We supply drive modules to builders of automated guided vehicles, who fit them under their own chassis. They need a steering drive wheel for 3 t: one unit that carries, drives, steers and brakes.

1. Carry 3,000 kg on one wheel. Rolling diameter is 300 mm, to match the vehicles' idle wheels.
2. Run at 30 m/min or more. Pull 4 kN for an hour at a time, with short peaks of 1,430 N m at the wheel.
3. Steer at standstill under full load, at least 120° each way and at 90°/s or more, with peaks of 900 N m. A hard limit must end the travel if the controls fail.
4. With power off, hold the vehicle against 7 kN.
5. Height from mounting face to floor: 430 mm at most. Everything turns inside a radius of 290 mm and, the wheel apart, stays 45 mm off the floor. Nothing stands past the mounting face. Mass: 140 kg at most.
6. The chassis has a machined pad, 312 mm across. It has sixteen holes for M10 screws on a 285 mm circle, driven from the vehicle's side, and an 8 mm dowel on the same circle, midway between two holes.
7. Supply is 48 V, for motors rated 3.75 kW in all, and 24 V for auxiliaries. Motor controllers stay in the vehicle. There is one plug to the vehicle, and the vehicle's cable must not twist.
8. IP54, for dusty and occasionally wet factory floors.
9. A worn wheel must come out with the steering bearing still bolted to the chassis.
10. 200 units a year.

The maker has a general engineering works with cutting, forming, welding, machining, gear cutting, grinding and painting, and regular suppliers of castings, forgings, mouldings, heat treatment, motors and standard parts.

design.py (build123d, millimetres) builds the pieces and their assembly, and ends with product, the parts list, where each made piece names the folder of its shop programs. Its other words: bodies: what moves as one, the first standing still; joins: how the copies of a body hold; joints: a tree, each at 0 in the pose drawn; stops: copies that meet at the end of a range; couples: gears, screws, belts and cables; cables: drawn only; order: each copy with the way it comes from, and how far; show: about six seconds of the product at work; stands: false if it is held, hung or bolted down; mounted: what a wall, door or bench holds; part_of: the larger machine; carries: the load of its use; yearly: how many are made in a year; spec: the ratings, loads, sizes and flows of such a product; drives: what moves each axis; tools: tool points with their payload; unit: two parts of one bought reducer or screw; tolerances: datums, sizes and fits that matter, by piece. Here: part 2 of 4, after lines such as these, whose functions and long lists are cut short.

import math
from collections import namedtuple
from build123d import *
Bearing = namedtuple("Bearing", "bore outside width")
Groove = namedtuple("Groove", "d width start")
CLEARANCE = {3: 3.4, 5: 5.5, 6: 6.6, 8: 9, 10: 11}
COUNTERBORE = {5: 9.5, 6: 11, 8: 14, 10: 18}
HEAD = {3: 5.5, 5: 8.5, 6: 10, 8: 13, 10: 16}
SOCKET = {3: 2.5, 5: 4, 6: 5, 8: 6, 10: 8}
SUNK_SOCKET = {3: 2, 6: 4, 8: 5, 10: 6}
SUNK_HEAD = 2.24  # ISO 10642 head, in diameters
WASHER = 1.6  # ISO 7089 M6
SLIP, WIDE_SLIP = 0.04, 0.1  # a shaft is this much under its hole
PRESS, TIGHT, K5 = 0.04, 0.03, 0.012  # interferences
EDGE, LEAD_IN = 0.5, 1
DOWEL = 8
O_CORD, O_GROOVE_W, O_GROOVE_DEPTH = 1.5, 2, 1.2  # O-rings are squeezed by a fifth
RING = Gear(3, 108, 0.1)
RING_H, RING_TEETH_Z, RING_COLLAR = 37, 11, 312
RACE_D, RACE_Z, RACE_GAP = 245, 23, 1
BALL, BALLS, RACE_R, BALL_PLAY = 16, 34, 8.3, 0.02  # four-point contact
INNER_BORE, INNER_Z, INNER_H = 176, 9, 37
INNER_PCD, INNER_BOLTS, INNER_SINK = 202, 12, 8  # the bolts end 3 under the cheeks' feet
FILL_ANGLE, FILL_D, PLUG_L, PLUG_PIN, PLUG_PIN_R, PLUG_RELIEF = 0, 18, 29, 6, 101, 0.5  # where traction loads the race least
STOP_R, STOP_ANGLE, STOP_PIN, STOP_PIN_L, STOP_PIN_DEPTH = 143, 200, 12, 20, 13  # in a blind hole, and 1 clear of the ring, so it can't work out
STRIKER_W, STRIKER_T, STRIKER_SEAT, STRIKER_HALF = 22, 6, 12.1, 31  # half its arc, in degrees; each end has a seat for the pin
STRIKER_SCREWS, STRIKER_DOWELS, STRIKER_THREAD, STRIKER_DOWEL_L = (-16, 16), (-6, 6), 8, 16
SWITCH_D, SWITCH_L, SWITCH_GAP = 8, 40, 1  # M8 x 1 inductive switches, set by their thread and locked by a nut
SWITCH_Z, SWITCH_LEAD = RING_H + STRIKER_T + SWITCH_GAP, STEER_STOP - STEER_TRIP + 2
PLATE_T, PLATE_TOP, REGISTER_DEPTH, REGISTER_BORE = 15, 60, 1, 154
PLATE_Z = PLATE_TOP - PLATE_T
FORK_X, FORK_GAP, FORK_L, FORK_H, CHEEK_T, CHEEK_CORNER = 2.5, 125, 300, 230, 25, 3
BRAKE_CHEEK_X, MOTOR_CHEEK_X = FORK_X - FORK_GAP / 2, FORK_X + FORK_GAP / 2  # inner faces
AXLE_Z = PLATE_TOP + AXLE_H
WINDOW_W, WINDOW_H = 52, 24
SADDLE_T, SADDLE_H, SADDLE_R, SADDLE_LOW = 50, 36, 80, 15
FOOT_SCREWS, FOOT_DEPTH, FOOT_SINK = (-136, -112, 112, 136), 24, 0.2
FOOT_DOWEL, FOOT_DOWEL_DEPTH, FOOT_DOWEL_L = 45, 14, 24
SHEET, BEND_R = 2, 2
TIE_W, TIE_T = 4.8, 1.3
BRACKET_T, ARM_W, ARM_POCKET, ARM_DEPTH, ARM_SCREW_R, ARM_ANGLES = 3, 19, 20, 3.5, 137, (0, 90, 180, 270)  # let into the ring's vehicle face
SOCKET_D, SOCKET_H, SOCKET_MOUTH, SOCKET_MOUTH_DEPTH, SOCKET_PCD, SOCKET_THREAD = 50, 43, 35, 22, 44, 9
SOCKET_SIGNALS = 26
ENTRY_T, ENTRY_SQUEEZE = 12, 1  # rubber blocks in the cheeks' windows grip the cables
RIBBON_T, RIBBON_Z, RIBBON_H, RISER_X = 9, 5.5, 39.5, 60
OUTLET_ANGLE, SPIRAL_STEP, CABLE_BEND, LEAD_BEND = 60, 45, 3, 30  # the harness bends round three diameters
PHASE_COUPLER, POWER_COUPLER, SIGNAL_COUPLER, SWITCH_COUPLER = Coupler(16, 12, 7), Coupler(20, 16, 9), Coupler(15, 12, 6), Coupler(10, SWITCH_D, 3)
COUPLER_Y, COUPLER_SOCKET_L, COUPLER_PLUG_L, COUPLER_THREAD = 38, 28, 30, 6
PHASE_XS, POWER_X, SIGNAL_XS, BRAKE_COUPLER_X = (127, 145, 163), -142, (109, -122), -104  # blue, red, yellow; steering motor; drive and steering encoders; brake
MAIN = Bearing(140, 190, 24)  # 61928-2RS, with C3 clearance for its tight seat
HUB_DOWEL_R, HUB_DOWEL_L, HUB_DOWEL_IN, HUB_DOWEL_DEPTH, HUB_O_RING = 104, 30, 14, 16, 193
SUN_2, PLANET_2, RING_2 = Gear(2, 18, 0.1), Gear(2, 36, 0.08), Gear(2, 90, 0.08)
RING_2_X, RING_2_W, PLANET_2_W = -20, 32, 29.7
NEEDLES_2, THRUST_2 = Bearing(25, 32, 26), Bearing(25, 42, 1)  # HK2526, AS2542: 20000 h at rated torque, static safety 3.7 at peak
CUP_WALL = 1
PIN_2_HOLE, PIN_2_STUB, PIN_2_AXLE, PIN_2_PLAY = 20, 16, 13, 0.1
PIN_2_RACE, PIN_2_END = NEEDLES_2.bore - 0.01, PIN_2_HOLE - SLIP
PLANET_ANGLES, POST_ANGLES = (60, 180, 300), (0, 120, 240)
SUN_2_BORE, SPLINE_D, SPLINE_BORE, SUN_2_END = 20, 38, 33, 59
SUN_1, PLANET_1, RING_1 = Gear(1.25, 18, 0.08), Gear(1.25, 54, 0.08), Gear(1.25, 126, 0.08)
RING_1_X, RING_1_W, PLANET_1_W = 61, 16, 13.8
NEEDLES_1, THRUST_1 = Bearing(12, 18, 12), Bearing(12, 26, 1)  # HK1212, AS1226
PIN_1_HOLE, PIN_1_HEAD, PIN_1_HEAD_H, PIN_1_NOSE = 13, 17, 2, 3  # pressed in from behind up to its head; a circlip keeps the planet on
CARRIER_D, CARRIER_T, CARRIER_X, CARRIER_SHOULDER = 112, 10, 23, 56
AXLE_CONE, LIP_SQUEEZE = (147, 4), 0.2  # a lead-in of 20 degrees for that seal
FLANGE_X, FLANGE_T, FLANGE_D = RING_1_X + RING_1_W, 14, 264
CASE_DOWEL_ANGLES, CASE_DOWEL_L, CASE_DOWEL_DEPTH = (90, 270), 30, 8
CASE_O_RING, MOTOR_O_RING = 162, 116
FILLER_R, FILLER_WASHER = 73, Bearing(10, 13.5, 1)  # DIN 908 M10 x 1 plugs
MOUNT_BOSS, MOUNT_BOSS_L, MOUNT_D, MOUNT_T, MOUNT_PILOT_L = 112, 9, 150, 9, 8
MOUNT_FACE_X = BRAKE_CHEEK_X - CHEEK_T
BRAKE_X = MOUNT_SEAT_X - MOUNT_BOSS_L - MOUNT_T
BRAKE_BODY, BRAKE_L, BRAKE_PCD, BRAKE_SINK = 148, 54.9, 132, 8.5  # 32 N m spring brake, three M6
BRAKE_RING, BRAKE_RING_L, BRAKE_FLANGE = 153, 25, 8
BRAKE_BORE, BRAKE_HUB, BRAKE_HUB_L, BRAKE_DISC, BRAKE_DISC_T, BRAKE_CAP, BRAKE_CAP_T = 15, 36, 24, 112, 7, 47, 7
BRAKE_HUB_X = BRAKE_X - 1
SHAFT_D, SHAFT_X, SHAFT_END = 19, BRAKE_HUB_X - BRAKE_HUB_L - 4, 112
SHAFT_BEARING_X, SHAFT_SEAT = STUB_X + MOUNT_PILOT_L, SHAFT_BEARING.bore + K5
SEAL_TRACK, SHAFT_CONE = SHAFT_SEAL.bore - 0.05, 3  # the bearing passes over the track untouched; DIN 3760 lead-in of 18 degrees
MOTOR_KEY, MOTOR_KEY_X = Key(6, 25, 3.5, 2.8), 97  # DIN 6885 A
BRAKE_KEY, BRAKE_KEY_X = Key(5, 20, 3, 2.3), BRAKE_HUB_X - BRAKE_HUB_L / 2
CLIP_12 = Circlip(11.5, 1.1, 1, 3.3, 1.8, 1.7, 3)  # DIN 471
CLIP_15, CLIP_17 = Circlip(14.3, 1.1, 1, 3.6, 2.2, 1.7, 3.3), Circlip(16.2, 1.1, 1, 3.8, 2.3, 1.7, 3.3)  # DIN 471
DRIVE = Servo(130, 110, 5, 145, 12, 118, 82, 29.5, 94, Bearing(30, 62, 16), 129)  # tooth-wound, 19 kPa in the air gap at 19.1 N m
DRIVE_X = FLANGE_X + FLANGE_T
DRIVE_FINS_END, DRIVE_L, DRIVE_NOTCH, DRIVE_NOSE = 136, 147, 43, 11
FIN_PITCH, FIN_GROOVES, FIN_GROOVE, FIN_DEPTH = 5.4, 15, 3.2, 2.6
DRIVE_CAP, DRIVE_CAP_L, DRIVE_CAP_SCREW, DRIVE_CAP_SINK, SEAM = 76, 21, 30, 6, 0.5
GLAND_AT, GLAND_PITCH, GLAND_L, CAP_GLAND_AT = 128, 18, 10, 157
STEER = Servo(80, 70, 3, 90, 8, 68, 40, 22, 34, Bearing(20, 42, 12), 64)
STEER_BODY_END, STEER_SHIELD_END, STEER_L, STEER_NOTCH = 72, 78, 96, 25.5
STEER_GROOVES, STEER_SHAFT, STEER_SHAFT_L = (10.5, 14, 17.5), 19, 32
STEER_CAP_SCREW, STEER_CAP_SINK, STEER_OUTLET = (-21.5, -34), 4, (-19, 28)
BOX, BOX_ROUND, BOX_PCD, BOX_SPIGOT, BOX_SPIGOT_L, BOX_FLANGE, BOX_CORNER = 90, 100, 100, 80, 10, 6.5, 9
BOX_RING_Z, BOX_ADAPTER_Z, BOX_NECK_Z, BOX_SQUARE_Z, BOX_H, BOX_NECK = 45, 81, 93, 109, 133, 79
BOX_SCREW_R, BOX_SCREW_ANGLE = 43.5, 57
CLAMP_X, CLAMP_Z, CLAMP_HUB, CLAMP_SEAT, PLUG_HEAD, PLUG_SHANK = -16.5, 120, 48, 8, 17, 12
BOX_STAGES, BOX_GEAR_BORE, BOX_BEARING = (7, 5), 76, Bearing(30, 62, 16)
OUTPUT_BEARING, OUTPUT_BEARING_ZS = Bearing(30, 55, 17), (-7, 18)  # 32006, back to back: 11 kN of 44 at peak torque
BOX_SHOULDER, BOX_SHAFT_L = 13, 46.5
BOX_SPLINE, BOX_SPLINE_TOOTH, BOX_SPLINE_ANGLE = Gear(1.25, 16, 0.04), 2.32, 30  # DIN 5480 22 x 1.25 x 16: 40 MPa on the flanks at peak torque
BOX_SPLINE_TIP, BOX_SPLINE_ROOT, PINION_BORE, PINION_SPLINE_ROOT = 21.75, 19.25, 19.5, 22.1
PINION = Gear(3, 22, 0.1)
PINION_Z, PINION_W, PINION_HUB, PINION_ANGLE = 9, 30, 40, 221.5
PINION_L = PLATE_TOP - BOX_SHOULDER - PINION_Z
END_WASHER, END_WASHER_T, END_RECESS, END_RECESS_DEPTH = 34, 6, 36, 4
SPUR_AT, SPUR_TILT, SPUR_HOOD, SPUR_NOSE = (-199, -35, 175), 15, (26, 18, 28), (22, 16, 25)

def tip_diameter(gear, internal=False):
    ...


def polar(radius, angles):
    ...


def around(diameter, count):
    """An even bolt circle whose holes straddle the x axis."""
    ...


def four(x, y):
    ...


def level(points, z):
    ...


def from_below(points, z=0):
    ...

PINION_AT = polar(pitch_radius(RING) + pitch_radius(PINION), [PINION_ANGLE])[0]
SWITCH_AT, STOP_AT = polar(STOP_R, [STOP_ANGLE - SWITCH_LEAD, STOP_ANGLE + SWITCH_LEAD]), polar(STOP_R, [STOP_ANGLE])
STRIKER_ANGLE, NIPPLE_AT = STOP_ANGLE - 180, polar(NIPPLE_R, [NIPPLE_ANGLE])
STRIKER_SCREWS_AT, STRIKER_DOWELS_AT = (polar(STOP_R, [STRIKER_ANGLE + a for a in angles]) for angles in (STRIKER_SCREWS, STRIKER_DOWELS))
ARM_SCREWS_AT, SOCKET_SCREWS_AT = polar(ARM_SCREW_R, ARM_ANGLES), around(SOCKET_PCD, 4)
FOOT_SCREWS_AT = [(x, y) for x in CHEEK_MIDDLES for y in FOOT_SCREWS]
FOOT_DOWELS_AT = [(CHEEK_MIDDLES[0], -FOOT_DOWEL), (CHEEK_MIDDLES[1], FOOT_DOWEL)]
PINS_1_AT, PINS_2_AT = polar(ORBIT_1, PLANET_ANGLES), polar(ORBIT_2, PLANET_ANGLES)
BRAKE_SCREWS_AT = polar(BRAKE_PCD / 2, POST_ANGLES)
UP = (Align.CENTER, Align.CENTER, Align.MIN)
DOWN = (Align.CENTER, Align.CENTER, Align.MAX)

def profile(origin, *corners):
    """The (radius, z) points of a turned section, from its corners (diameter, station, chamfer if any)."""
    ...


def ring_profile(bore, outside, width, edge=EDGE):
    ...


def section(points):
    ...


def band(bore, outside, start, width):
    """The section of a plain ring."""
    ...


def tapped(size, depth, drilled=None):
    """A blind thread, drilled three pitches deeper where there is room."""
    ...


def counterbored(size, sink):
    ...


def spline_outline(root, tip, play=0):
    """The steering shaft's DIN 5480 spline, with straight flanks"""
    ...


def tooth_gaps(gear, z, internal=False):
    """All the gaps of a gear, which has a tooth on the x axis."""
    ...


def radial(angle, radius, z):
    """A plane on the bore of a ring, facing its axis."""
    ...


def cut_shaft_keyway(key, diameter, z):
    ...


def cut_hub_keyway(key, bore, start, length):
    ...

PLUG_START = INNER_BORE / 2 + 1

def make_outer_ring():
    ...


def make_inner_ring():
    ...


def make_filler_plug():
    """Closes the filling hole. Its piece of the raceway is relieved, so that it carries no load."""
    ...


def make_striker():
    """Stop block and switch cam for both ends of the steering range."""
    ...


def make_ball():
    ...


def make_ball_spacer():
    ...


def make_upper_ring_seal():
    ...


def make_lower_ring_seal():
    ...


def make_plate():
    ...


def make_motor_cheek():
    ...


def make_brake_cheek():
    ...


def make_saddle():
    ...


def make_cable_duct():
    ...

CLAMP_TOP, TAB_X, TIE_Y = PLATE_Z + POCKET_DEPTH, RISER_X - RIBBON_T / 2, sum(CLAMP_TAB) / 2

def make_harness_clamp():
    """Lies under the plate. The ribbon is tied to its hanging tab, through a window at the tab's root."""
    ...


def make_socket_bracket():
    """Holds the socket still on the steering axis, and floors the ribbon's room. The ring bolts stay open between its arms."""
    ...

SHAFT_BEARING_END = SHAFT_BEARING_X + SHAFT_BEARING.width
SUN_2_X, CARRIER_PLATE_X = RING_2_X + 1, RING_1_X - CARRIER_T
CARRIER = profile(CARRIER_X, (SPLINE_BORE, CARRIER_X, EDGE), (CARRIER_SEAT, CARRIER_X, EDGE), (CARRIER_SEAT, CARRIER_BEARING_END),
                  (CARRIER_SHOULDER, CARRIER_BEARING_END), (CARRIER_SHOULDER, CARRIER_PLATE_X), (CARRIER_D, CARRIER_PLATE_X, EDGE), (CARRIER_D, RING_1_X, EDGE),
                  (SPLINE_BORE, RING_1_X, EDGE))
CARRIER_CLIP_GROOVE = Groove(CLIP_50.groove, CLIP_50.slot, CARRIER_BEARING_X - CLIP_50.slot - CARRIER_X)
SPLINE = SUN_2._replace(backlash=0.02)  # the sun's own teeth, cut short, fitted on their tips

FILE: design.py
SECOND_SUN = profile(SUN_2_X, (SUN_2_BORE, SUN_2_X, EDGE), (tip_diameter(SUN_2), SUN_2_X, EDGE), (tip_diameter(SUN_2), CARRIER_X), (SPLINE_D + PRESS, CARRIER_X),
                     (SPLINE_D + PRESS, SUN_2_END, EDGE), (SUN_2_BORE, SUN_2_END, EDGE))
SUN_1_X, SUN_1_W = RING_1_X + 0.5, 15.5
INPUT_SHAFT = profile(SHAFT_X, (0, SHAFT_X), (BRAKE_BORE - SLIP / 2, SHAFT_X, EDGE), (BRAKE_BORE - SLIP / 2, BRAKE_HUB_X), (SEAL_TRACK, BRAKE_HUB_X + SHAFT_CONE),
                      (SEAL_TRACK, SHAFT_BEARING_X), (SHAFT_SEAT, SHAFT_BEARING_X), (SHAFT_SEAT, SHAFT_BEARING_END),
                      (SHAFT_D, SHAFT_BEARING_END), (SHAFT_D, SUN_1_X), (tip_diameter(SUN_1), SUN_1_X, EDGE),
                      (tip_diameter(SUN_1), SUN_1_X + SUN_1_W, EDGE), (SHAFT_D - SLIP / 2, SUN_1_X + SUN_1_W), (SHAFT_D - SLIP / 2, SHAFT_END, LEAD_IN), (0, SHAFT_END))
SHAFT_GROOVES = [Groove(CLIP_15.groove, CLIP_15.slot, BRAKE_HUB_X - BRAKE_HUB_L - CLIP_15.slot - SHAFT_X),
                 Groove(CLIP_17.groove, CLIP_17.slot, SHAFT_BEARING_X - CLIP_17.slot - SHAFT_X)]
FIRST_PLANET = ring_profile(NEEDLES_1.outside - TIGHT, tip_diameter(PLANET_1), PLANET_1_W)
SECOND_PLANET = ring_profile(NEEDLES_2.outside - TIGHT, tip_diameter(PLANET_2), PLANET_2_W)
PIN_1_X, PIN_1_STEP, PIN_1_END = CARRIER_PLATE_X - PIN_1_HEAD_H, RING_1_X - 0.2, FLANGE_X + PIN_1_NOSE
FIRST_PIN = profile(PIN_1_X, (0, PIN_1_X), (PIN_1_HEAD, PIN_1_X, EDGE), (PIN_1_HEAD, CARRIER_PLATE_X), (PIN_1_HOLE + TIGHT, CARRIER_PLATE_X), (PIN_1_HOLE + TIGHT, PIN_1_STEP - 1.5),
                    (NEEDLES_1.bore, PIN_1_STEP), (NEEDLES_1.bore, PIN_1_END, EDGE), (0, PIN_1_END))
PIN_1_GROOVE = Groove(CLIP_12.groove, CLIP_12.slot, FLANGE_X - PIN_1_X)
PIN_2_L, PIN_2_STEP = PIN_2_STUB + RING_2_W + PIN_2_AXLE, PIN_2_STUB + RING_2_W - PIN_2_PLAY
SECOND_PIN = profile(0, (0, 0), (PIN_2_HOLE + PRESS, 0, LEAD_IN), (PIN_2_HOLE + PRESS, PIN_2_STUB), (PIN_2_RACE, PIN_2_STUB),
                     (PIN_2_RACE, PIN_2_STEP, EDGE), (PIN_2_END, PIN_2_STEP), (PIN_2_END, PIN_2_L, LEAD_IN), (0, PIN_2_L))
PINION_BLANK = profile(0, (END_RECESS, 0), (tip_diameter(PINION), 0, LEAD_IN), (tip_diameter(PINION), PINION_W, LEAD_IN), (PINION_HUB, PINION_W),
                       (PINION_HUB, PINION_L, EDGE), (PINION_BORE, PINION_L, LEAD_IN), (PINION_BORE, END_RECESS_DEPTH), (END_RECESS, END_RECESS_DEPTH))
PINION_SPLINE = spline_outline(BOX_SPLINE_ROOT, PINION_SPLINE_ROOT, BOX_SPLINE.backlash)
PINION_WASHER = profile(0, (8 * SUNK_HEAD, 0), (END_WASHER, 0, EDGE), (END_WASHER, END_WASHER_T, EDGE), (CLEARANCE[8], END_WASHER_T),
                        (CLEARANCE[8], (8 * SUNK_HEAD - CLEARANCE[8]) / 2))


def make_carrier():
    with BuildPart() as carrier:
        revolve(section(CARRIER), Axis.Z)
        revolve(band(CARRIER_CLIP_GROOVE.d, CARRIER_SHOULDER, CARRIER_CLIP_GROOVE.start, CARRIER_CLIP_GROOVE.width), Axis.Z, mode=Mode.SUBTRACT)
        with level(PINS_1_AT, RING_1_X - CARRIER_X):
            Hole(PIN_1_HOLE / 2)
        with BuildSketch():
            Circle(SPLINE_D / 2)
            add(tooth_gaps(SPLINE, 0), mode=Mode.SUBTRACT)
        extrude(amount=RING_1_X - CARRIER_X, mode=Mode.SUBTRACT)
    return carrier.part


def hobbed(blank, gear, start, width):
    with BuildPart() as wheel:
        revolve(section(blank), Axis.Z)
        extrude(tooth_gaps(gear, start), amount=width, mode=Mode.SUBTRACT)
    return wheel.part


def make_second_sun():
    return hobbed(SECOND_SUN, SUN_2, 0, SUN_2_END - SUN_2_X)


def make_first_planet():
    return hobbed(FIRST_PLANET, PLANET_1, 0, PLANET_1_W)


def make_second_planet():
    return hobbed(SECOND_PLANET, PLANET_2, 0, PLANET_2_W)


def make_input_shaft():
    """Carries the first sun, and runs through the second sun to the brake."""
    with BuildPart() as shaft:
        add(hobbed(INPUT_SHAFT, SUN_1, SUN_1_X - SHAFT_X, SUN_1_W))
        for groove in SHAFT_GROOVES:
            revolve(band(groove.d, SHAFT_D, groove.start, groove.width), Axis.Z, mode=Mode.SUBTRACT)
        cut_shaft_keyway(MOTOR_KEY, SHAFT_D, MOTOR_KEY_X - SHAFT_X)
        cut_shaft_keyway(BRAKE_KEY, BRAKE_BORE, BRAKE_KEY_X - SHAFT_X)
    return shaft.part


def turned(points):
    with BuildPart() as part:
        revolve(section(points), Axis.Z)
    return part.part


def make_first_pin():
    with BuildPart() as pin:
        revolve(section(FIRST_PIN), Axis.Z)
        revolve(band(PIN_1_GROOVE.d, PIN_1_HEAD, PIN_1_GROOVE.start, PIN_1_GROOVE.width), Axis.Z, mode=Mode.SUBTRACT)
    return pin.part


def make_second_pin():
    return turned(SECOND_PIN)


def make_pinion():
    with BuildPart() as pinion:
        add(hobbed(PINION_BLANK, PINION, 0, PINION_W))
        with BuildSketch():
            Polygon(*PINION_SPLINE, align=None)
        extrude(amount=PINION_L, mode=Mode.SUBTRACT)
    return pinion.part


def make_pinion_washer():
    return turned(PINION_WASHER)


# ---------------------------------------------------------------- standard parts


def cut_socket(size, z):
    with BuildSketch(Plane.XY.offset(z)) as hexagon:
        RegularPolygon(size / 2, 6, major_radius=False)
    extrude(hexagon.sketch, amount=-0.68 * size, mode=Mode.SUBTRACT)


def make_cap_screw(size, length):
    with BuildPart() as screw:
        revolve(section(profile(0, (0, -length), (size, -length, size / 12), (size, 0), (HEAD[size], 0), (HEAD[size], size, size / 10), (0, size))), Axis.Z)
        cut_socket(SOCKET[size], size)
    return screw.part


def make_sunk_screw(size, length):
    cone = size * (SUNK_HEAD - 1) / 2
    with BuildPart() as screw:
        revolve(section(profile(0, (0, -length), (size, -length, size / 10), (size, -cone), (size * SUNK_HEAD, 0), (0, 0))), Axis.Z)
        cut_socket(SUNK_SOCKET[size], 0)
    return screw.part


def make_button_screw(size, length):
    with BuildPart() as screw:
        with BuildSketch(Plane.XZ):
            with BuildLine():
                Polyline((0.38 * size, 0.55 * size), (0, 0.55 * size), (0, -length), (0.38 * size, -length), (size / 2, 0.12 * size - length), (size / 2, 0), (0.95 * size, 0),
                         (0.95 * size, 0.08 * size))
                RadiusArc((0.95 * size, 0.08 * size), (0.38 * size, 0.55 * size), -1.2 * size)
            make_face()
        revolve(axis=Axis.Z)
        cut_socket(0.6 * size, 0.55 * size)
    return screw.part


def make_nut(size, across, height, collar=0):
    """With a collar, a nylon-insert lock nut."""
    with BuildPart() as nut:
        with BuildSketch():
            RegularPolygon(across / 2, 6, major_radius=False, rotation=30)
            Circle(size / 2, mode=Mode.SUBTRACT)
        extrude(amount=height)
        if collar:
            revolve(section(profile(0, (size, height), (0.94 * across, height), (0.94 * across, height + collar, collar / 3), (size, height + collar))), Axis.Z)
    return nut.part


def make_washer(size, play=0.1):
    with BuildPart() as washer:
        revolve(band(size.bore + play, size.outside, 0, size.width), Axis.Z)
    return washer.part


def make_dowel(diameter, length):
    return turned(profile(0, (0, 0), (diameter, 0, diameter / 10), (diameter, length, diameter / 10), (0, length)))


def make_spring_pin(diameter, length):
    """ISO 8752, as it sits; free, it is 0.5 larger."""
    with BuildPart() as pin:
        revolve(section(profile(0, (diameter - 3, 0), (diameter, 0, EDGE), (diameter, length, EDGE), (diameter - 3, length))), Axis.Z)
        Box(diameter, 1, length, align=(Align.MIN, Align.CENTER, Align.MIN), mode=Mode.SUBTRACT)
    return pin.part


def make_key(key):
    with BuildPart() as bar:
        with BuildSketch():
            SlotOverall(key.length, key.width)
        extrude(amount=key.width)
        chamfer(bar.edges().group_by(Axis.Z)[0] + bar.edges().group_by(Axis.Z)[-1], 0.3)
    return bar.part


def make_circlip(clip, way):
    """Way is 1 for a shaft and -1 for a bore."""
    seat, across = clip.groove / 2, clip.gap / 2 + clip.hole
    with BuildPart() as ring:
        with BuildSketch():
            with Locations((0, way * 0.2 * clip.back)):  # the ring thins toward its lugs
                edge = Circle(seat + way * 0.8 * clip.back, mode=Mode.PRIVATE)
            Circle(seat + clip.lug if way > 0 else seat)
            Circle(seat if way > 0 else seat - clip.lug, mode=Mode.SUBTRACT)
            with BuildSketch(mode=Mode.SUBTRACT):
                Circle(2 * seat) if way > 0 else add(edge)
                if way > 0:
                    add(edge, mode=Mode.SUBTRACT)
                Rectangle(2 * (across + clip.hole), 2 * seat, align=(Align.CENTER, Align.MAX), mode=Mode.SUBTRACT)
            Rectangle(clip.gap, 2 * seat, align=(Align.CENTER, Align.MAX), mode=Mode.SUBTRACT)
            down = math.sqrt((seat + way * (clip.lug - clip.hole)) ** 2 - across**2)
            with Locations((-across, -down), (across, -down)):
                Circle(clip.hole / 2, mode=Mode.SUBTRACT)
        extrude(amount=clip.thickness)
    return ring.part


def ball_track(size):
    """Pitch diameter and ball diameter of a deep groove bearing."""
    return (size.bore + size.outside) / 2, 0.28 * (size.outside - size.bore)


def bearing_ring(size, bore, outside):
    pitch, ball = ball_track(size)
    with BuildPart() as ring:
        revolve(section(ring_profile(bore, outside, size.width, size.width / 30)), Axis.Z)
        with Locations((0, 0, size.width / 2)):
            Torus(pitch / 2, ball / 2 + 0.02, mode=Mode.SUBTRACT)
    return ring.part


def make_open_bearing_outer(size):
    pitch, ball = ball_track(size)
    return bearing_ring(size, pitch + 0.68 * ball, size.outside)


def make_bearing_outer(size):
    """The outer ring with its two seals."""
    pitch, ball = ball_track(size)
    inset = size.width / 24
    with BuildPart() as ring:
        add(make_open_bearing_outer(size))
        for start in (inset, size.width - 2 * inset):
            revolve(band(pitch - 0.68 * ball + 0.1, pitch + ball, start, inset), Axis.Z)
        for start in (inset / 2, size.width - 1.5 * inset):  # the bead of each seal
            revolve(band(pitch - 0.15 * ball, pitch, start, inset), Axis.Z)
    return ring.part


def make_bearing_inner(size):
    pitch, ball = ball_track(size)
    return bearing_ring(size, size.bore, pitch - 0.68 * ball)


def make_bearing_balls(size):
    pitch, ball = ball_track(size)
    with BuildPart() as balls:
        revolve(band(pitch - ball / 3, pitch + ball / 3, size.width / 2 + ball / 8, ball / 8), Axis.Z)  # the cage
        with Locations((0, 0, size.width / 2)):
            with PolarLocations(pitch / 2, int(1.8 * pitch / ball)):
                Sphere(ball / 2)
    return balls.part


def needle_diameter(size):
    return (size.outside - size.bore) / 2 - CUP_WALL


def make_needle_cup(size):
    with BuildPart() as cup:
        Cylinder(size.outside / 2, size.width)
        fillet(cup.edges().filter_by(GeomType.CIRCLE), 0.8 * CUP_WALL)  # drawn and rolled over
        Cylinder(size.outside / 2 - CUP_WALL, size.width - 2 * CUP_WALL, mode=Mode.SUBTRACT)
        Cylinder(size.bore / 2 + 0.2 * needle_diameter(size), size.width, mode=Mode.SUBTRACT)  # the lips keep the cage in
    return Pos(0, 0, size.width / 2) * cup.part


def make_needles(size, count):
    needle = needle_diameter(size)
    middle, room = (size.bore + needle) / 2, size.width - 2 * CUP_WALL
    with BuildPart() as needles:
        Cylinder(middle + 0.25 * needle, room - 0.2)  # the cage
        Cylinder(middle - 0.2 * needle, room, mode=Mode.SUBTRACT)
        with PolarLocations(middle, count):
            Cylinder(needle / 2 - 0.01, room - 0.4 * needle - 0.6)
    return Pos(0, 0, size.width / 2) * needles.part


def make_shaft_seal(size):
    """DIN 3760 A, with its air side on z = 0. Its lip presses on the shaft."""
    shape = [(0.93, 0), (1, 0.1), (1, 0.9), (0.93, 1), (0.76, 1), (0.72, 0.28), (0.36, 0.28), (0.36, 0.5), (0.46, 0.66), (0.4, 0.95), (0.25, 0.95), (0, 0.72), (0.22, 0.28), (0.24, 0)]
    return turned([((size.bore + r * (size.outside - size.bore)) / 2 - (0 if r else LIP_SQUEEZE), z * size.width) for r, z in shape])


def make_o_ring(bore):
    with BuildPart() as ring:
        Torus((bore + O_CORD) / 2, O_CORD / 2)
    return ring.part


def make_brake_cap():
    """A rubber-coated end cover, with its outer face on z = 0."""
    return turned(profile(0, (0, 0), (BRAKE_CAP + 0.3, 0, EDGE), (BRAKE_CAP + 0.3, BRAKE_CAP_T, EDGE), (BRAKE_CAP - 3, BRAKE_CAP_T), (BRAKE_CAP - 3, 1.5), (0, 1.5)))


def make_cable_entry(lanes):
    """A split rubber block, a little larger than the cheek's window, with a hole for each cable."""
    with BuildPart() as block:
        with BuildSketch():
            RectangleRounded(WINDOW_W + 2 * ENTRY_SQUEEZE, 2 * (WINDOW_H + ENTRY_SQUEEZE), CHEEK_CORNER + 2)
            split(bisect_by=Plane.XZ, keep=Keep.BOTTOM)
            for lane in lanes:
                with Locations((lane.y, lane.z - PLATE_TOP)):
                    Circle(lane.d / 2, mode=Mode.SUBTRACT)
        extrude(amount=ENTRY_T)
    return block.part


def make_grease_nipple():
    with BuildPart() as nipple:
        revolve(section(profile(0, (0, -5.5), (6, -5.5, 0.6), (6, 3), (4.9, 4.4), (4.9, 5.8), (6.5, 6.8), (6.5, 7.9), (3.2, 10.5), (0, 10.5))), Axis.Z)
        with BuildSketch():
            RegularPolygon(3.5, 6, major_radius=False)
        extrude(amount=3)
        Cylinder(1.25, 11, mode=Mode.SUBTRACT)
    return nipple.part


def make_screw_plug():
    with BuildPart() as plug:
        revolve(section(profile(0, (0, -8), (10, -8, 0.7), (10, -1.5), (8.4, -1.5), (8.4, 0), (14, 0), (14, 3, EDGE), (0, 3))), Axis.Z)
        cut_socket(5, 3)
    return plug.part


def make_breather():
    """A relief valve under a cap, with a baffle in its thread."""
    with BuildPart() as breather:
        revolve(section(profile(0, (3, -8), (10, -8, 0.7), (10, -1.5), (8.4, -1.5), (8.4, 0), (14, 0), (14, 1.5), (9, 1.5), (9, 7), (12, 7), (12, 12, 1.5), (0, 12), (0, 9), (3, 9))), Axis.Z)
        with BuildSketch(Plane.XY.offset(1.5)):
            RegularPolygon(6, 6, major_radius=False)
            Circle(1.5, mode=Mode.SUBTRACT)
        extrude(amount=4)
        with Locations((0, 0, 6.3)):
            Cylinder(0.6, 10, rotation=(90, 0, 0), mode=Mode.SUBTRACT)
    return breather.part


def make_limit_switch():
    """Its rear end is the M8 socket for its lead."""
    return turned(profile(0, (0, 0), (SWITCH_D, 0, EDGE), (SWITCH_D, SWITCH_L, EDGE), (0, SWITCH_L)))


def make_socket():
    """The base's connector: a keyed bayonet socket that opens toward the vehicle, with the ribbon potted into a lug at its side."""
    wall = SOCKET_MOUTH / 2
    with BuildPart() as socket:
        with BuildSketch():
            Circle(SOCKET_D / 2)
            Polygon((0, 0), *polar(SOCKET_D / 2 + RIBBON_T, (OUTLET_ANGLE, OUTLET_ANGLE + 15)), *polar(SOCKET_D / 2 - 1, [OUTLET_ANGLE + 60]), align=None)
        extrude(amount=SOCKET_H)
        revolve(section(profile(0, (0, 0), (SOCKET_MOUTH + 2 * EDGE, 0), (SOCKET_MOUTH, EDGE), (SOCKET_MOUTH, SOCKET_MOUTH_DEPTH), (0, SOCKET_MOUTH_DEPTH))), Axis.Z, mode=Mode.SUBTRACT)
        with Locations((wall, 0, SOCKET_MOUTH_DEPTH)):  # the key
            Box(3, 3, SOCKET_MOUTH_DEPTH - 2, align=DOWN)
        with Locations(*[radial(angle, wall, 6) for angle in PLANET_ANGLES]):  # the bayonet's pins
            Cylinder(1.5, 4)
        for points, diameter in ((polar(9, POST_ANGLES), 6), (polar(10, PLANET_ANGLES) + [(0, 0)], 2.5), (around(29, SOCKET_SIGNALS), 1)):
            with level(points, SOCKET_MOUTH_DEPTH):
                Cylinder(diameter / 2, 12, align=DOWN)
        with from_below(SOCKET_SCREWS_AT):
            Cylinder(3 / 2, SOCKET_THREAD, align=DOWN, mode=Mode.SUBTRACT)
    return socket.part


def make_coupler_socket(size):
    """The harness's half of a coupler. Its cable enters on z = 0, and its threaded nose is keyed."""
    end = COUPLER_SOCKET_L + COUPLER_THREAD
    with BuildPart() as socket:
        revolve(section(profile(0, (0, 0), (size.cable + 2, 0), (size.d, 10), (size.d, COUPLER_SOCKET_L, EDGE), (size.thread, COUPLER_SOCKET_L), (size.thread, end, EDGE),
                                (size.thread - 4, end), (size.thread - 4, COUPLER_SOCKET_L), (0, COUPLER_SOCKET_L))), Axis.Z)
        with Locations((size.thread / 2 - 2, 0, end)):
            Box(2, 1.5, COUPLER_THREAD, align=DOWN)
    return socket.part


def make_coupler_plug(size):
    """A lead's plug, with its locking nut's face on z = 0."""
    nut = COUPLER_THREAD + 4
    with BuildPart() as plug:
        revolve(section(profile(0, (size.thread, 0), (size.d, 0, 0.3), (size.d, nut, 0.3), (size.d - 2, nut), (size.d - 2, COUPLER_PLUG_L - 10), (size.cable + 2, COUPLER_PLUG_L),
                                (0, COUPLER_PLUG_L), (0, COUPLER_THREAD + EDGE), (size.thread, COUPLER_THREAD + EDGE))), Axis.Z)
    return plug.part


def make_harness_tie():
    """A cable tie round the ribbon and the clamp's tab, in the plane XZ."""
    width = RIBBON_T + SHEET
    with BuildPart() as tie:
        with BuildSketch(Plane.XZ):
            RectangleRounded(width + 2 * TIE_T, RIBBON_H + 2 * TIE_T, TIE_T)
            with Locations((width / 2, 0)):  # its head
                Rectangle(5, 7, align=(Align.MIN, Align.CENTER))
            Rectangle(width, RIBBON_H, mode=Mode.SUBTRACT)
        extrude(amount=TIE_W / 2, both=True)
    return tie.part


def make_spur_plug():
    with BuildPart() as plug:
        Box(*SPUR_HOOD, align=(Align.MAX, Align.CENTER, Align.CENTER))
        chamfer(plug.edges().filter_by(Axis.Y).group_by(Axis.X)[-1], 5)
        with Locations((-SPUR_HOOD[0], 0, 0)):
            Box(*SPUR_NOSE, align=(Align.MAX, Align.CENTER, Align.CENTER))
        with Locations((-SPUR_HOOD[0] + 2, 0, SPUR_NOSE[2] / 2)):  # the latch
            Box(18, 7, 5, align=(Align.MAX, Align.CENTER, Align.MIN))
        with Locations(*[(-SPUR_HOOD[0] - SPUR_NOSE[0], 0, z) for z in (-8, 0, 8)]):
            Box(28, SPUR_NOSE[1] - 5, 5, mode=Mode.SUBTRACT)
            with Locations((0, -SPUR_NOSE[1] / 2, 0), (0, SPUR_NOSE[1] / 2, 0)):
                Box(30, 2, 2, mode=Mode.SUBTRACT)
    return plug.part


# ---------------------------------------------------------------- bought units: servo motors, gearbox and brake


def stator_slots(servo):
    depth = (servo.stator - servo.gap) / 2
    with BuildSketch(Plane.XY.offset(servo.stack_start)) as slots:
        with PolarLocations(servo.gap / 2 + 0.4 * depth, 12):
            Rectangle(0.6 * depth, 0.18 * servo.gap)
    return slots.sketch


def make_stator(servo):
    with BuildPart() as stator:
        revolve(band(servo.gap, servo.stator, servo.stack_start, servo.stack), Axis.Z)
        extrude(stator_slots(servo), amount=servo.stack, mode=Mode.SUBTRACT)
    return stator.part


def make_winding(servo):
    head = 0.09 * servo.stator
    with BuildPart() as winding:
        extrude(stator_slots(servo), amount=servo.stack)
        for start in (servo.stack_start - head, servo.stack_start + servo.stack):
            revolve(band(servo.gap + 2, 0.92 * servo.stator, start, head), Axis.Z)
    return winding.part


def make_unit_bearing(size):
    """A bearing inside a bought unit, as one piece."""
    pitch, ball = ball_track(size)
    with BuildPart() as bearing:
        revolve(section(ring_profile(size.bore + SLIP, size.outside, size.width)), Axis.Z)
        revolve(band(pitch - 0.7 * ball, pitch + 0.7 * ball, 0, size.width), Axis.Z, mode=Mode.SUBTRACT)
        with Locations((0, 0, size.width / 2)):
            Torus(pitch / 2, ball / 2)
    return bearing.part


def make_taper_bearing(size):
    """A taper roller bearing inside a bought unit, as one piece. Its cone's back is on z = 0."""
    pitch, roller = ball_track(size)
    with BuildPart() as bearing:
        revolve(section(profile(0, (size.bore + SLIP, 0, EDGE), (pitch, 0), (pitch, 0.1 * size.width), (pitch + roller, 0.15 * size.width), (pitch + roller, 0.24 * size.width),
                                (size.outside, 0.24 * size.width), (size.outside, size.width, EDGE), (pitch + 0.6 * roller, size.width), (pitch + 0.6 * roller, 0.9 * size.width),
                                (pitch - roller, 0.85 * size.width), (pitch - roller, size.width), (size.bore + SLIP, size.width, EDGE))), Axis.Z)
    return bearing.part


def rotor(servo, nose, end):
    """Shaft, ten magnets, and the encoder's disc at the rear."""
    seat, rear = servo.bearing.bore, servo.rear_bearing
    with BuildPart() as part:
        revolve(section(profile(0, (0, -nose), (seat, -nose), (seat, servo.bearing.width + 0.1), (seat + 6, servo.bearing.width + 0.1), (seat + 6, rear - 0.1), (seat, rear - 0.1),
                                (seat, rear + servo.bearing.width), (8, rear + servo.bearing.width), (8, end - 1), (30, end - 1), (30, end), (0, end))), Axis.Z)
        with Locations((0, 0, servo.stack_start)):
            Cylinder(servo.gap / 2 - 0.6, servo.stack, align=UP)
            with PolarLocations(servo.gap / 2, 10):
                Box(6, 2, servo.stack, align=UP, mode=Mode.SUBTRACT)
    return part.part

def make_encoder():
    """The encoder's board, with its reader and line driver, on three posts."""
    with BuildPart() as board:
        with Locations((0, 0, 8)):
            Cylinder(23, 1.6, align=UP)
            with Locations((0, 0, 1.6)):
                Box(9, 9, 1.5, align=UP)
                with Locations((0, 14)):
                    Box(16, 5, 3, align=UP)
            with Locations((11, 0)):
                Box(6, 6, 1, align=DOWN)
        with PolarLocations(19.5, 3):
            Cylinder(2.5, 8, align=UP)
    return board.part


def notched_square(frame, notch, radius):
    """A motor's section: square, with its corners cut back for the fixing screws."""
    with BuildSketch() as outline:
        Rectangle(frame, frame)
        with Locations(*four(notch + frame / 2, notch + frame / 2)):
            RectangleRounded(frame, frame, radius, mode=Mode.SUBTRACT)
        chamfer([v for v in outline.vertices() if max(abs(v.X), abs(v.Y)) > frame / 2 - 0.01], 1.2)
    return outline.sketch


def cornered_square(side, corner):
    with BuildSketch() as outline:
        Rectangle(side, side)
        chamfer(outline.vertices(), corner)
    return outline.sketch


def make_drive_motor_case():
    half, bearing = DRIVE.frame / 2, DRIVE.bearing
    with BuildPart() as case:
        extrude(cornered_square(DRIVE.frame, 7), amount=DRIVE.flange)
        Cylinder((DRIVE.spigot - SLIP) / 2, DRIVE.spigot_height, align=DOWN)
        extrude(notched_square(DRIVE.frame, DRIVE_NOTCH, 8), amount=DRIVE_L)
        with BuildSketch(Plane.XY.offset(DRIVE.flange)):
            with PolarLocations(half, 4):
                with GridLocations(0, FIN_PITCH, 1, FIN_GROOVES):
                    RectangleRounded(2 * FIN_DEPTH, FIN_GROOVE, 1.2)
        extrude(amount=DRIVE_FINS_END - DRIVE.flange, mode=Mode.SUBTRACT)
        for z in (DRIVE.flange, DRIVE_FINS_END):  # the seams between flange, frame and rear shield
            with BuildSketch(Plane.XY.offset(z)):
                Rectangle(2 * DRIVE.frame, 2 * DRIVE.frame)
                add(notched_square(DRIVE.frame - 2 * SEAM, DRIVE_NOTCH - SEAM, 8), mode=Mode.SUBTRACT)
            extrude(amount=SEAM, mode=Mode.SUBTRACT)
        with level(four(DRIVE_CAP_SCREW, DRIVE_CAP_SCREW), DRIVE_L):
            Hole(3 / 2, 7)
        with Locations((-half, 0, GLAND_AT)):  # the pad for the glands
            Box(FIN_DEPTH + 1, 3 * GLAND_PITCH + 2, GLAND_PITCH, align=(Align.MIN, Align.CENTER, Align.CENTER))
        revolve(section(profile(0, (0, -DRIVE.spigot_height), (bearing.bore + 1, -DRIVE.spigot_height), (bearing.bore + 1, 0), (bearing.outside, 0), (bearing.outside, 18),
                                (DRIVE.stator, 18), (DRIVE.stator, DRIVE_FINS_END), (bearing.outside + 10, DRIVE_FINS_END), (bearing.outside + 10, DRIVE.rear_bearing),
                                (bearing.outside, DRIVE.rear_bearing), (bearing.outside, DRIVE.rear_bearing + bearing.width), (12, DRIVE.rear_bearing + bearing.width),
                                (12, DRIVE_L), (0, DRIVE_L))), Axis.Z, mode=Mode.SUBTRACT)
        with level(around(DRIVE.pcd, 4), 0):
            Cylinder(CLEARANCE[8] / 2, DRIVE.flange, align=UP, mode=Mode.SUBTRACT)
        with Locations(*[Location((-half, k * GLAND_PITCH, GLAND_AT), (0, -90, 0)) for k in (-1, 0, 1)]):
            Cylinder(6, 14, align=DOWN, mode=Mode.SUBTRACT)
    return case.part


def make_drive_motor_cap():
    with BuildPart() as cap:
        extrude(cornered_square(DRIVE_CAP, 8), amount=DRIVE_CAP_L)
        chamfer(cap.edges().group_by(Axis.Z)[-1], 2)
        Cylinder(DRIVE_CAP / 2 - 5, DRIVE_CAP_L - 3, align=UP, mode=Mode.SUBTRACT)
        with BuildSketch(Plane.XY.offset(DRIVE_CAP_L)):  # the corners are cut down for the screws' heads
            with Locations(*four(DRIVE_CAP / 2, DRIVE_CAP / 2)):
                RectangleRounded(DRIVE_CAP - 2 * DRIVE_CAP_SCREW + 10, DRIVE_CAP - 2 * DRIVE_CAP_SCREW + 10, 5)
        extrude(amount=-DRIVE_CAP_SINK, mode=Mode.SUBTRACT)
        with level(four(DRIVE_CAP_SCREW, DRIVE_CAP_SCREW), DRIVE_CAP_L):
            Hole(CLEARANCE[3] / 2)
        with Locations(Location((-DRIVE_CAP / 2, 0, CAP_GLAND_AT - DRIVE_L), (0, -90, 0))):
            Cylinder(6, 8, align=DOWN, mode=Mode.SUBTRACT)
    return cap.part


def make_drive_motor_rotor():
    depth = SHAFT_END - DRIVE_X + DRIVE_NOSE + 2
    with BuildPart() as part:
        add(rotor(DRIVE, DRIVE_NOSE, DRIVE_L + 6))
        with Locations((0, 0, -DRIVE_NOSE)):  # bored and keyed for the input shaft
            Cylinder(SHAFT_D / 2, depth, align=UP, mode=Mode.SUBTRACT)
        cut_hub_keyway(MOTOR_KEY, SHAFT_D, -DRIVE_NOSE, depth)
    return part.part


def make_gland():
    with BuildPart() as gland:
        revolve(section(profile(0, (8, -5), (12, -5), (12, 4), (14, 4), (14, GLAND_L, 2), (8, GLAND_L))), Axis.Z)
        with BuildSketch():
            RegularPolygon(7.5, 6, major_radius=False)
            Circle(4, mode=Mode.SUBTRACT)
        extrude(amount=3)
    return gland.part


def make_steering_motor_flange():
    with BuildPart() as flange:
        with BuildSketch():
            Rectangle(STEER.frame, STEER.frame)
            Circle(53, mode=Mode.INTERSECT)
        extrude(amount=STEER.flange)
        Cylinder((STEER.spigot - SLIP) / 2, STEER.spigot_height, align=DOWN)
        Cylinder(STEER.stator / 2, STEER.bearing.width + 1, align=UP)
        Cylinder(STEER.bearing.outside / 2, STEER.bearing.width + 1, align=UP, mode=Mode.SUBTRACT)
        Hole(STEER.bearing.bore / 2 + 0.5)
        with Locations(*around(STEER.pcd, 4)):
            Hole(CLEARANCE[6] / 2)
    return flange.part


def make_steering_motor_housing():
    with BuildPart() as housing:
        with BuildSketch(Plane.XY.offset(STEER.flange)):
            add(notched_square(STEER.frame, STEER_NOTCH, 6))
            with PolarLocations(STEER.frame / 2, 4):
                with Locations(*[(0, side * y) for side in (-1, 1) for y in STEER_GROOVES]):
                    RectangleRounded(3, 2.2, 0.8, mode=Mode.SUBTRACT)
            Circle(STEER.stator / 2, mode=Mode.SUBTRACT)
        extrude(amount=STEER_BODY_END - STEER.flange)
        with Locations(*[Location((STEER_OUTLET[0], STEER.frame / 2 - 3, STEER_OUTLET[1] + 13 * k), (-90, 0, 0)) for k in range(3)]):  # lead outlets
            Cylinder(6, 6, align=UP)
    return housing.part


def pinwheel(x, y):
    return [(x, y), (-y, x), (-x, -y), (y, -x)]


def make_steering_motor_cap():
    """The rear shield and the encoder's cover."""
    bearing = STEER.bearing
    with BuildPart() as cap:
        extrude(Plane.XY.offset(STEER_BODY_END) * notched_square(STEER.frame, STEER_NOTCH, 6), amount=STEER_L - STEER_BODY_END)
        with BuildSketch(Plane.XY.offset(STEER_SHIELD_END)):  # the seam between them
            Rectangle(2 * STEER.frame, 2 * STEER.frame)
            add(notched_square(STEER.frame - 1, STEER_NOTCH - 0.5, 6), mode=Mode.SUBTRACT)
        extrude(amount=0.5, mode=Mode.SUBTRACT)
        with Locations((0, 0, STEER_L)):
            Cone(33, 30, 1.5, align=UP)
        with Locations((0, 0, STEER.rear_bearing)):
            Cylinder(bearing.outside / 2 + 3, STEER_BODY_END - STEER.rear_bearing, align=UP)
            Cylinder(bearing.outside / 2, bearing.width, align=UP, mode=Mode.SUBTRACT)
            Cylinder(6, STEER_SHIELD_END - STEER.rear_bearing, align=UP, mode=Mode.SUBTRACT)
        with Locations((0, 0, STEER_SHIELD_END)):
            Cylinder(29, STEER_L - STEER_SHIELD_END - 2, align=UP, mode=Mode.SUBTRACT)
        with level(pinwheel(*STEER_CAP_SCREW), STEER_L):
            CounterBoreHole(1.5, 6.5, STEER_CAP_SINK, 24)
    return cap.part


def make_steering_motor_rotor():
    with BuildPart() as part:
        add(rotor(STEER, STEER.spigot_height, STEER_SHIELD_END + 6))
        Cylinder(STEER_SHAFT / 2, STEER_SHAFT_L, align=DOWN)
    return part.part


def gearbox_section(z):
    with BuildSketch(Plane.XY.offset(z)) as outline:
        Rectangle(BOX, BOX)
        Circle(BOX_ROUND / 2, mode=Mode.INTERSECT)
    return outline.sketch


def make_gearbox_housing():
    with BuildPart() as housing:
        extrude(gearbox_section(0), amount=BOX_RING_Z)
        with BuildSketch():
            with Locations(*around(BOX_PCD + 2, 4)):
                Circle(8.5)
        extrude(amount=BOX_RING_Z, mode=Mode.SUBTRACT)
        extrude(cornered_square(BOX, BOX_CORNER), amount=BOX_FLANGE)
        Cylinder((BOX_SPIGOT - SLIP) / 2, BOX_SPIGOT_L, align=DOWN)
        front, rear, seat = *OUTPUT_BEARING_ZS, OUTPUT_BEARING.outside
        revolve(section(profile(0, (0, -BOX_SPIGOT_L), (OUTPUT_BEARING.bore + 1, -BOX_SPIGOT_L), (OUTPUT_BEARING.bore + 1, front - EDGE), (seat, front - EDGE),
                                (seat, front + OUTPUT_BEARING.width), (seat - 6, front + OUTPUT_BEARING.width), (seat - 6, rear), (seat, rear), (seat, 36),
                                (BOX_GEAR_BORE, 36), (BOX_GEAR_BORE, BOX_RING_Z), (0, BOX_RING_Z))), Axis.Z, mode=Mode.SUBTRACT)
        with Locations(*around(BOX_PCD, 4)):
            Hole(CLEARANCE[6] / 2)
    return housing.part


GEARBOX_SCREWS_AT = polar(BOX_SCREW_R, range(BOX_SCREW_ANGLE, 360, 90))


def make_gearbox_ring():
    with BuildPart() as ring:
        extrude(gearbox_section(BOX_RING_Z), amount=BOX_ADAPTER_Z - BOX_RING_Z)
        chamfer(ring.edges().group_by(Axis.Z)[-1], 0.4)
        Hole(BOX_GEAR_BORE / 2, BOX_H)
        with level(GEARBOX_SCREWS_AT, BOX_ADAPTER_Z):
            Hole(5 / 2, 10)
    return ring.part


def make_gearbox_adapter():
    with BuildPart() as adapter:
        extrude(Plane.XY.offset(BOX_SQUARE_Z) * cornered_square(STEER.frame, 5), amount=BOX_H - BOX_SQUARE_Z)
        revolve(section([(STEER.frame / 2 + 0.5, BOX_SQUARE_Z), (60, BOX_SQUARE_Z), (60, BOX_SQUARE_Z + 10)]), Axis.Z, mode=Mode.SUBTRACT)
        with Locations((0, 0, BOX_NECK_Z)):
            Cylinder(BOX_NECK / 2, BOX_SQUARE_Z - BOX_NECK_Z, align=UP)
        with level(GEARBOX_SCREWS_AT, BOX_NECK_Z):
            Cylinder(6, BOX_SQUARE_Z - BOX_NECK_Z, align=UP, mode=Mode.SUBTRACT)
        extrude(gearbox_section(BOX_ADAPTER_Z), amount=BOX_NECK_Z - BOX_ADAPTER_Z)
        with level(GEARBOX_SCREWS_AT, BOX_NECK_Z):
            Hole(CLEARANCE[5] / 2, BOX_NECK_Z - BOX_ADAPTER_Z)
        revolve(section(profile(0, (0, BOX_ADAPTER_Z), (BOX_BEARING.outside, BOX_ADAPTER_Z), (BOX_BEARING.outside, 99), (58, 99), (58, BOX_H - 4), (STEER.spigot, BOX_H - 4),
                                (STEER.spigot, BOX_H), (0, BOX_H))), Axis.Z, mode=Mode.SUBTRACT)
        with level(around(STEER.pcd, 4), BOX_H):
            Hole(6 / 2, 13)
        with Locations(Location((CLAMP_X, -STEER.frame / 2, CLAMP_Z), (90, 0, 0))):
            Hole(PLUG_SHANK / 2, 26)
    return adapter.part


def add_planets(ratio, start, width):
    """Three planets at their pitch circles, for a stage of that ratio."""
    sun = BOX_GEAR_BORE / (ratio - 1)
    with Locations((0, 0, start)):
        with PolarLocations((BOX_GEAR_BORE + sun) / 4, 3):
            Cylinder((BOX_GEAR_BORE - sun) / 4 - 0.03, width, align=UP)


def make_gearbox_output():
    with BuildPart() as output:
        revolve(section(profile(0, (0, -BOX_SHOULDER), (OUTPUT_BEARING.bore, -BOX_SHOULDER), (OUTPUT_BEARING.bore, 35.1), (38, 35.1), (38, 37), (BOX_GEAR_BORE - 6, 37),
                                (BOX_GEAR_BORE - 6, 46), (0, 46))), Axis.Z)
        add_planets(BOX_STAGES[1], 46, 17)
        with BuildSketch(Plane.XY.offset(-BOX_SHAFT_L)):
            Polygon(*spline_outline(BOX_SPLINE_ROOT, BOX_SPLINE_TIP), align=None)
        extrude(amount=BOX_SHAFT_L - BOX_SHOULDER)
        with from_below([(0, 0)], -BOX_SHAFT_L):
            tapped(8, 19)
    return output.part


def make_gearbox_stage():
    sun = BOX_GEAR_BORE / (BOX_STAGES[1] - 1)
    with BuildPart() as stage:
        revolve(section(profile(0, (0, 46.1), (sun, 46.1), (sun, 63.1), (BOX_GEAR_BORE - 6, 63.1), (BOX_GEAR_BORE - 6, 69), (0, 69))), Axis.Z)
        add_planets(BOX_STAGES[0], 69, 11.5)
    return stage.part


def make_gearbox_input():
    """The first sun, with a slit hub that clamps the motor's shaft."""
    sun, start, end = BOX_GEAR_BORE / (BOX_STAGES[0] - 1), CLAMP_Z - 8, CLAMP_Z + 8
    with BuildPart() as hub:
        revolve(section(profile(0, (0, 69.1), (sun, 69.1), (sun, 82), (BOX_BEARING.bore, 82), (BOX_BEARING.bore, 99.1), (36, 99.1), (36, start), (CLAMP_HUB, start),
                                (CLAMP_HUB, end, EDGE), (STEER_SHAFT, end, EDGE), (STEER_SHAFT, 100), (0, 100))), Axis.Z)
        with Locations((0, 0, start - 6)):
            Box(CLAMP_HUB, 1.5, 30, align=(Align.MAX, Align.CENTER, Align.MIN), mode=Mode.SUBTRACT)
        with Locations(Location((CLAMP_X, -CLAMP_SEAT, CLAMP_Z), (90, 0, 0))):
            CounterBoreHole(5 / 2, COUNTERBORE[5] / 2, 0.001)
            Hole(CLEARANCE[5] / 2, CLAMP_SEAT)
    return hub.part


def make_gearbox_plug():
    with BuildPart() as plug:
        with BuildSketch(Plane.XZ):
            with BuildLine():
                Polyline((0, 2.5), (0, -5), (PLUG_SHANK / 2, -5), (PLUG_SHANK / 2, 0), (PLUG_HEAD / 2, 0), (PLUG_HEAD / 2, 0.6))
                TangentArc((0, 2.5), (PLUG_HEAD / 2, 0.6), tangent=(1, 0))
            make_face()
        revolve(axis=Axis.Z)
    return plug.part


def make_brake_body():
    """The magnet body, with the room for its coil."""
    with BuildPart() as body:
        revolve(section(profile(0, (BRAKE_CAP, BRAKE_RING_L), (64, BRAKE_RING_L), (64, BRAKE_L - 10), (100, BRAKE_L - 10), (100, BRAKE_RING_L), (BRAKE_BODY, BRAKE_RING_L),
                                (BRAKE_BODY, BRAKE_L, LEAD_IN), (BRAKE_CAP, BRAKE_L, LEAD_IN))), Axis.Z)
        with level(BRAKE_SCREWS_AT, BRAKE_L):
            counterbored(6, BRAKE_SINK)
    return body.part


def make_brake_coil():
    with BuildPart() as coil:
        revolve(band(64, 100, BRAKE_RING_L + 1, BRAKE_L - BRAKE_RING_L - 11), Axis.Z)
    return coil.part


def make_brake_ring():
    """Friction flange, dust ring and armature plate round the disc."""
    disc_end = BRAKE_FLANGE + BRAKE_DISC_T
    with BuildPart() as ring:
        revolve(section(profile(0, (BRAKE_CAP, 0), (MOUNT_D, 0), (MOUNT_D, BRAKE_FLANGE), (BRAKE_RING, BRAKE_FLANGE, LEAD_IN), (BRAKE_RING, BRAKE_RING_L, LEAD_IN),
                                (BRAKE_CAP, BRAKE_RING_L))), Axis.Z)
        revolve(band(BRAKE_HUB, BRAKE_DISC + 2, BRAKE_FLANGE, BRAKE_DISC_T), Axis.Z, mode=Mode.SUBTRACT)
        revolve(band(BRAKE_DISC + 2, BRAKE_DISC + 3, disc_end - 1, 1), Axis.Z, mode=Mode.SUBTRACT)
        with Locations(*BRAKE_SCREWS_AT):
            Hole(CLEARANCE[6] / 2)
    return ring.part


def make_brake_rotor():
    start = BRAKE_X - BRAKE_HUB_X
    with BuildPart() as disc:
        revolve(section(ring_profile(BRAKE_BORE, BRAKE_HUB, BRAKE_HUB_L)).moved(Location((0, 0, start))), Axis.Z)
        revolve(band(BRAKE_HUB - 2, BRAKE_DISC, BRAKE_FLANGE + 0.15, BRAKE_DISC_T - 0.3), Axis.Z)
        cut_hub_keyway(BRAKE_KEY, BRAKE_BORE, start, BRAKE_HUB_L)
    return disc.part


# ---------------------------------------------------------------- places


def on_axle(station, at=(0, 0), way=1, turn=0):
    """A place on the wheel's axis, or beside it. The piece's x points up, and its z toward the drive motor (way = -1: the brake)."""
    return Location(Plane(origin=(station, -at[1], AXLE_Z + at[0]), x_dir=(0, 0, 1), z_dir=(way, 0, 0))) * Location((0, 0, 0), (0, 0, turn))


def upright(at, z, turn=0):
    return Location((*at, z), (0, 0, turn))


def hanging(at, z):
    return Location((*at, z), (180, 0, 0))


def on_key(diameter, key, z=0):
    return Location(Plane(origin=(diameter / 2 - key.shaft_depth, 0, z), x_dir=(0, 0, 1), z_dir=(1, 0, 0)))


def in_race(step):
    """Balls take the even steps from the filling hole, and spacers the odd ones."""
    angle = FILL_ANGLE + step * 180 / BALLS
    return upright(polar(RACE_D / 2, [angle])[0], RACE_Z, angle)


def on_plate(size, x, along=0):
    """A coupler lies on the plate, along y."""
    return Location((x, COUPLER_Y + along, PLATE_TOP + size.d / 2), (-90, 0, 0))


def cheek_place(station):
    return Location(Plane(origin=(station, 0, PLATE_TOP), x_dir=(0, 1, 0), z_dir=(1, 0, 0)))


def saddle_place(side):
    return Location(Plane(origin=(FORK_X, side * (FORK_L / 2 - SADDLE_T), PLATE_TOP), x_dir=(-side, 0, 0), z_dir=(0, side, 0)))


PINION_TURN = (PINION_ANGLE + 180 + 180 / PINION.teeth + PINION_ANGLE * RING.teeth / PINION.teeth) % (360 / PINION.teeth)
BOX_PLACE, PINION_PLACE = upright(PINION_AT, PLATE_TOP), upright(PINION_AT, PLATE_TOP, PINION_TURN)
STEER_Z = PLATE_TOP + BOX_H
STEER_PLACE, DRIVE_PLACE, BRAKE_PLACE = upright(PINION_AT, STEER_Z), on_axle(DRIVE_X), on_axle(BRAKE_X, way=-1)
PLANET_1_X, PLANET_2_X = RING_1_X + (RING_1_W - PLANET_1_W) / 2, RING_2_X + (RING_2_W - PLANET_2_W) / 2
NEEDLES_1_X, NEEDLES_2_X = RING_1_X + (RING_1_W - NEEDLES_1.width) / 2, RING_2_X + (RING_2_W - NEEDLES_2.width) / 2
SWITCH_PLUG_Z, BRACKET_Z = SWITCH_Z + SWITCH_L - COUPLER_THREAD, ARM_DEPTH - BRACKET_T
END_WASHER_Z = PINION_Z + END_RECESS_DEPTH - END_WASHER_T

if __name__ == "__main__":
    ball, ball_spacer, saddle = make_ball(), make_ball_spacer(), make_saddle()
    first_planet, second_planet, first_pin, second_pin = make_first_planet(), make_second_planet(), make_first_pin(), make_second_pin()
    main_outer, main_inner, main_balls = make_bearing_outer(MAIN), make_bearing_inner(MAIN), make_bearing_balls(MAIN)
    first_cup, first_needles, first_thrust = make_needle_cup(NEEDLES_1), make_needles(NEEDLES_1, 17), make_washer(THRUST_1)
    second_cup, second_needles, second_thrust = make_needle_cup(NEEDLES_2), make_needles(NEEDLES_2, 27), make_washer(THRUST_2)
    m10x30, m10x40, m10x90, sunk_m10x35 = make_cap_screw(10, 30), make_cap_screw(10, 40), make_cap_screw(10, 90), make_sunk_screw(10, 35)
    m8x20, m8x25, m8x30 = make_cap_screw(8, 20), make_cap_screw(8, 25), make_cap_screw(8, 30)
    m6x20, m6x55, m6x80 = make_cap_screw(6, 20), make_cap_screw(6, 55), make_cap_screw(6, 80)
    m5x20, button_m5x25, sunk_m6x12 = make_cap_screw(5, 20), make_button_screw(5, 25), make_sunk_screw(6, 12)
    sunk_m3x10, m3x20, pin_circlip = make_sunk_screw(3, 10), make_cap_screw(3, 20), make_circlip(CLIP_12, 1)
    washer, duct_nut, switch_nut = make_washer(Bearing(6, 12, WASHER), 0.4), make_nut(5, 8, 4.7, 1.5), make_nut(SWITCH_D, 13, 4)
    sealing_ring, screw_plug, striker_dowel = make_washer(FILLER_WASHER), make_screw_plug(), make_spring_pin(DOWEL, STRIKER_DOWEL_L)
    phase_socket, signal_socket = make_coupler_socket(PHASE_COUPLER), make_coupler_socket(SIGNAL_COUPLER)
    phase_plug, signal_plug, switch_plug = make_coupler_plug(PHASE_COUPLER), make_coupler_plug(SIGNAL_COUPLER), make_coupler_plug(SWITCH_COUPLER)
    foot_dowel, case_dowel, hub_dowel = make_dowel(DOWEL, FOOT_DOWEL_L), make_dowel(DOWEL, CASE_DOWEL_L), make_dowel(DOWEL, HUB_DOWEL_L)
    case_o_ring, hub_o_ring = make_o_ring(CASE_O_RING), make_o_ring(HUB_O_RING)
    limit_switch, gland, encoder = make_limit_switch(), make_gland(), make_encoder()
    drive_bearing, steer_bearing, output_bearing = make_unit_bearing(DRIVE.bearing), make_unit_bearing(STEER.bearing), make_taper_bearing(OUTPUT_BEARING)
    assembly = Compound(children=[
        Location((0, 0, 0)) * make_outer_ring(),  # Outer ring-1
        Location((0, 0, INNER_Z)) * make_inner_ring(),  # Inner ring-1
        *[in_race(2 * k) * ball for k in range(BALLS)],  # Ball
        *[in_race(2 * k + 1) * ball_spacer for k in range(BALLS)],  # Ball spacer
        Location(radial(FILL_ANGLE, PLUG_START, RACE_Z)) * Location((0, 0, 0), (180, 0, 0)) * make_filler_plug(),  # Filler plug-1
        upright(polar(PLUG_PIN_R, [FILL_ANGLE])[0], INNER_Z + 1) * make_dowel(PLUG_PIN, 30),  # Plug pin-1
        Location((0, 0, RING_H)) * make_upper_ring_seal(),  # Upper ring seal-1
        Location((0, 0, INNER_Z)) * make_lower_ring_seal(),  # Lower ring seal-1
        upright(NIPPLE_AT[0], PLATE_TOP) * make_grease_nipple(),  # Grease nipple-1
        upright((0, 0), RING_H, STRIKER_ANGLE) * make_striker(),  # Striker-1
        *[upright(at, RING_H + STRIKER_T) * sunk_m6x12 for at in STRIKER_SCREWS_AT],  # Striker screw
        *[upright(at, RING_H + STRIKER_T - STRIKER_DOWEL_L) * striker_dowel for at in STRIKER_DOWELS_AT],  # Striker dowel
        upright(STOP_AT[0], PLATE_Z + STOP_PIN_DEPTH - STOP_PIN_L) * make_dowel(STOP_PIN, STOP_PIN_L),  # Stop pin-1
        *[hanging(at, INNER_Z + INNER_SINK) * m10x40 for at in around(INNER_PCD, INNER_BOLTS)],  # Ring bolt
        Location((0, 0, PLATE_Z)) * make_plate(),  # Plate-1
        cheek_place(MOUNT_FACE_X) * make_brake_cheek(),  # Brake cheek-1
        cheek_place(MOTOR_CHEEK_X) * make_motor_cheek(),  # Motor cheek-1
        *[saddle_place(side) * saddle for side in (-1, 1)],  # Saddle
        *[hanging(at, PLATE_Z + FOOT_SINK) * sunk_m10x35 for at in FOOT_SCREWS_AT],  # Foot screw
        *[upright(at, PLATE_TOP - FOOT_DOWEL_L / 2) * foot_dowel for at in FOOT_DOWELS_AT],  # Foot dowel
        Location((0, 0, PLATE_TOP)) * make_cable_duct(),  # Cable duct-1
        Location((0, 0, BRACKET_Z)) * make_socket_bracket(),  # Socket bracket-1
        Location((0, 0, ARM_DEPTH)) * make_socket(),  # Socket-1
        *[hanging(at, BRACKET_Z) * sunk_m3x10 for at in SOCKET_SCREWS_AT + ARM_SCREWS_AT],  # Socket screw
        Location((0, 0, CLAMP_TOP)) * make_harness_clamp(),  # Harness clamp-1
        Location((RISER_X - SHEET / 2, TIE_Y, RIBBON_Z + RIBBON_H / 2)) * make_harness_tie(),  # Harness tie-1
        *[on_plate(PHASE_COUPLER, x) * phase_socket for x in PHASE_XS],  # Phase socket
        *[on_plate(PHASE_COUPLER, x, COUPLER_SOCKET_L) * phase_plug for x in PHASE_XS],  # Phase plug
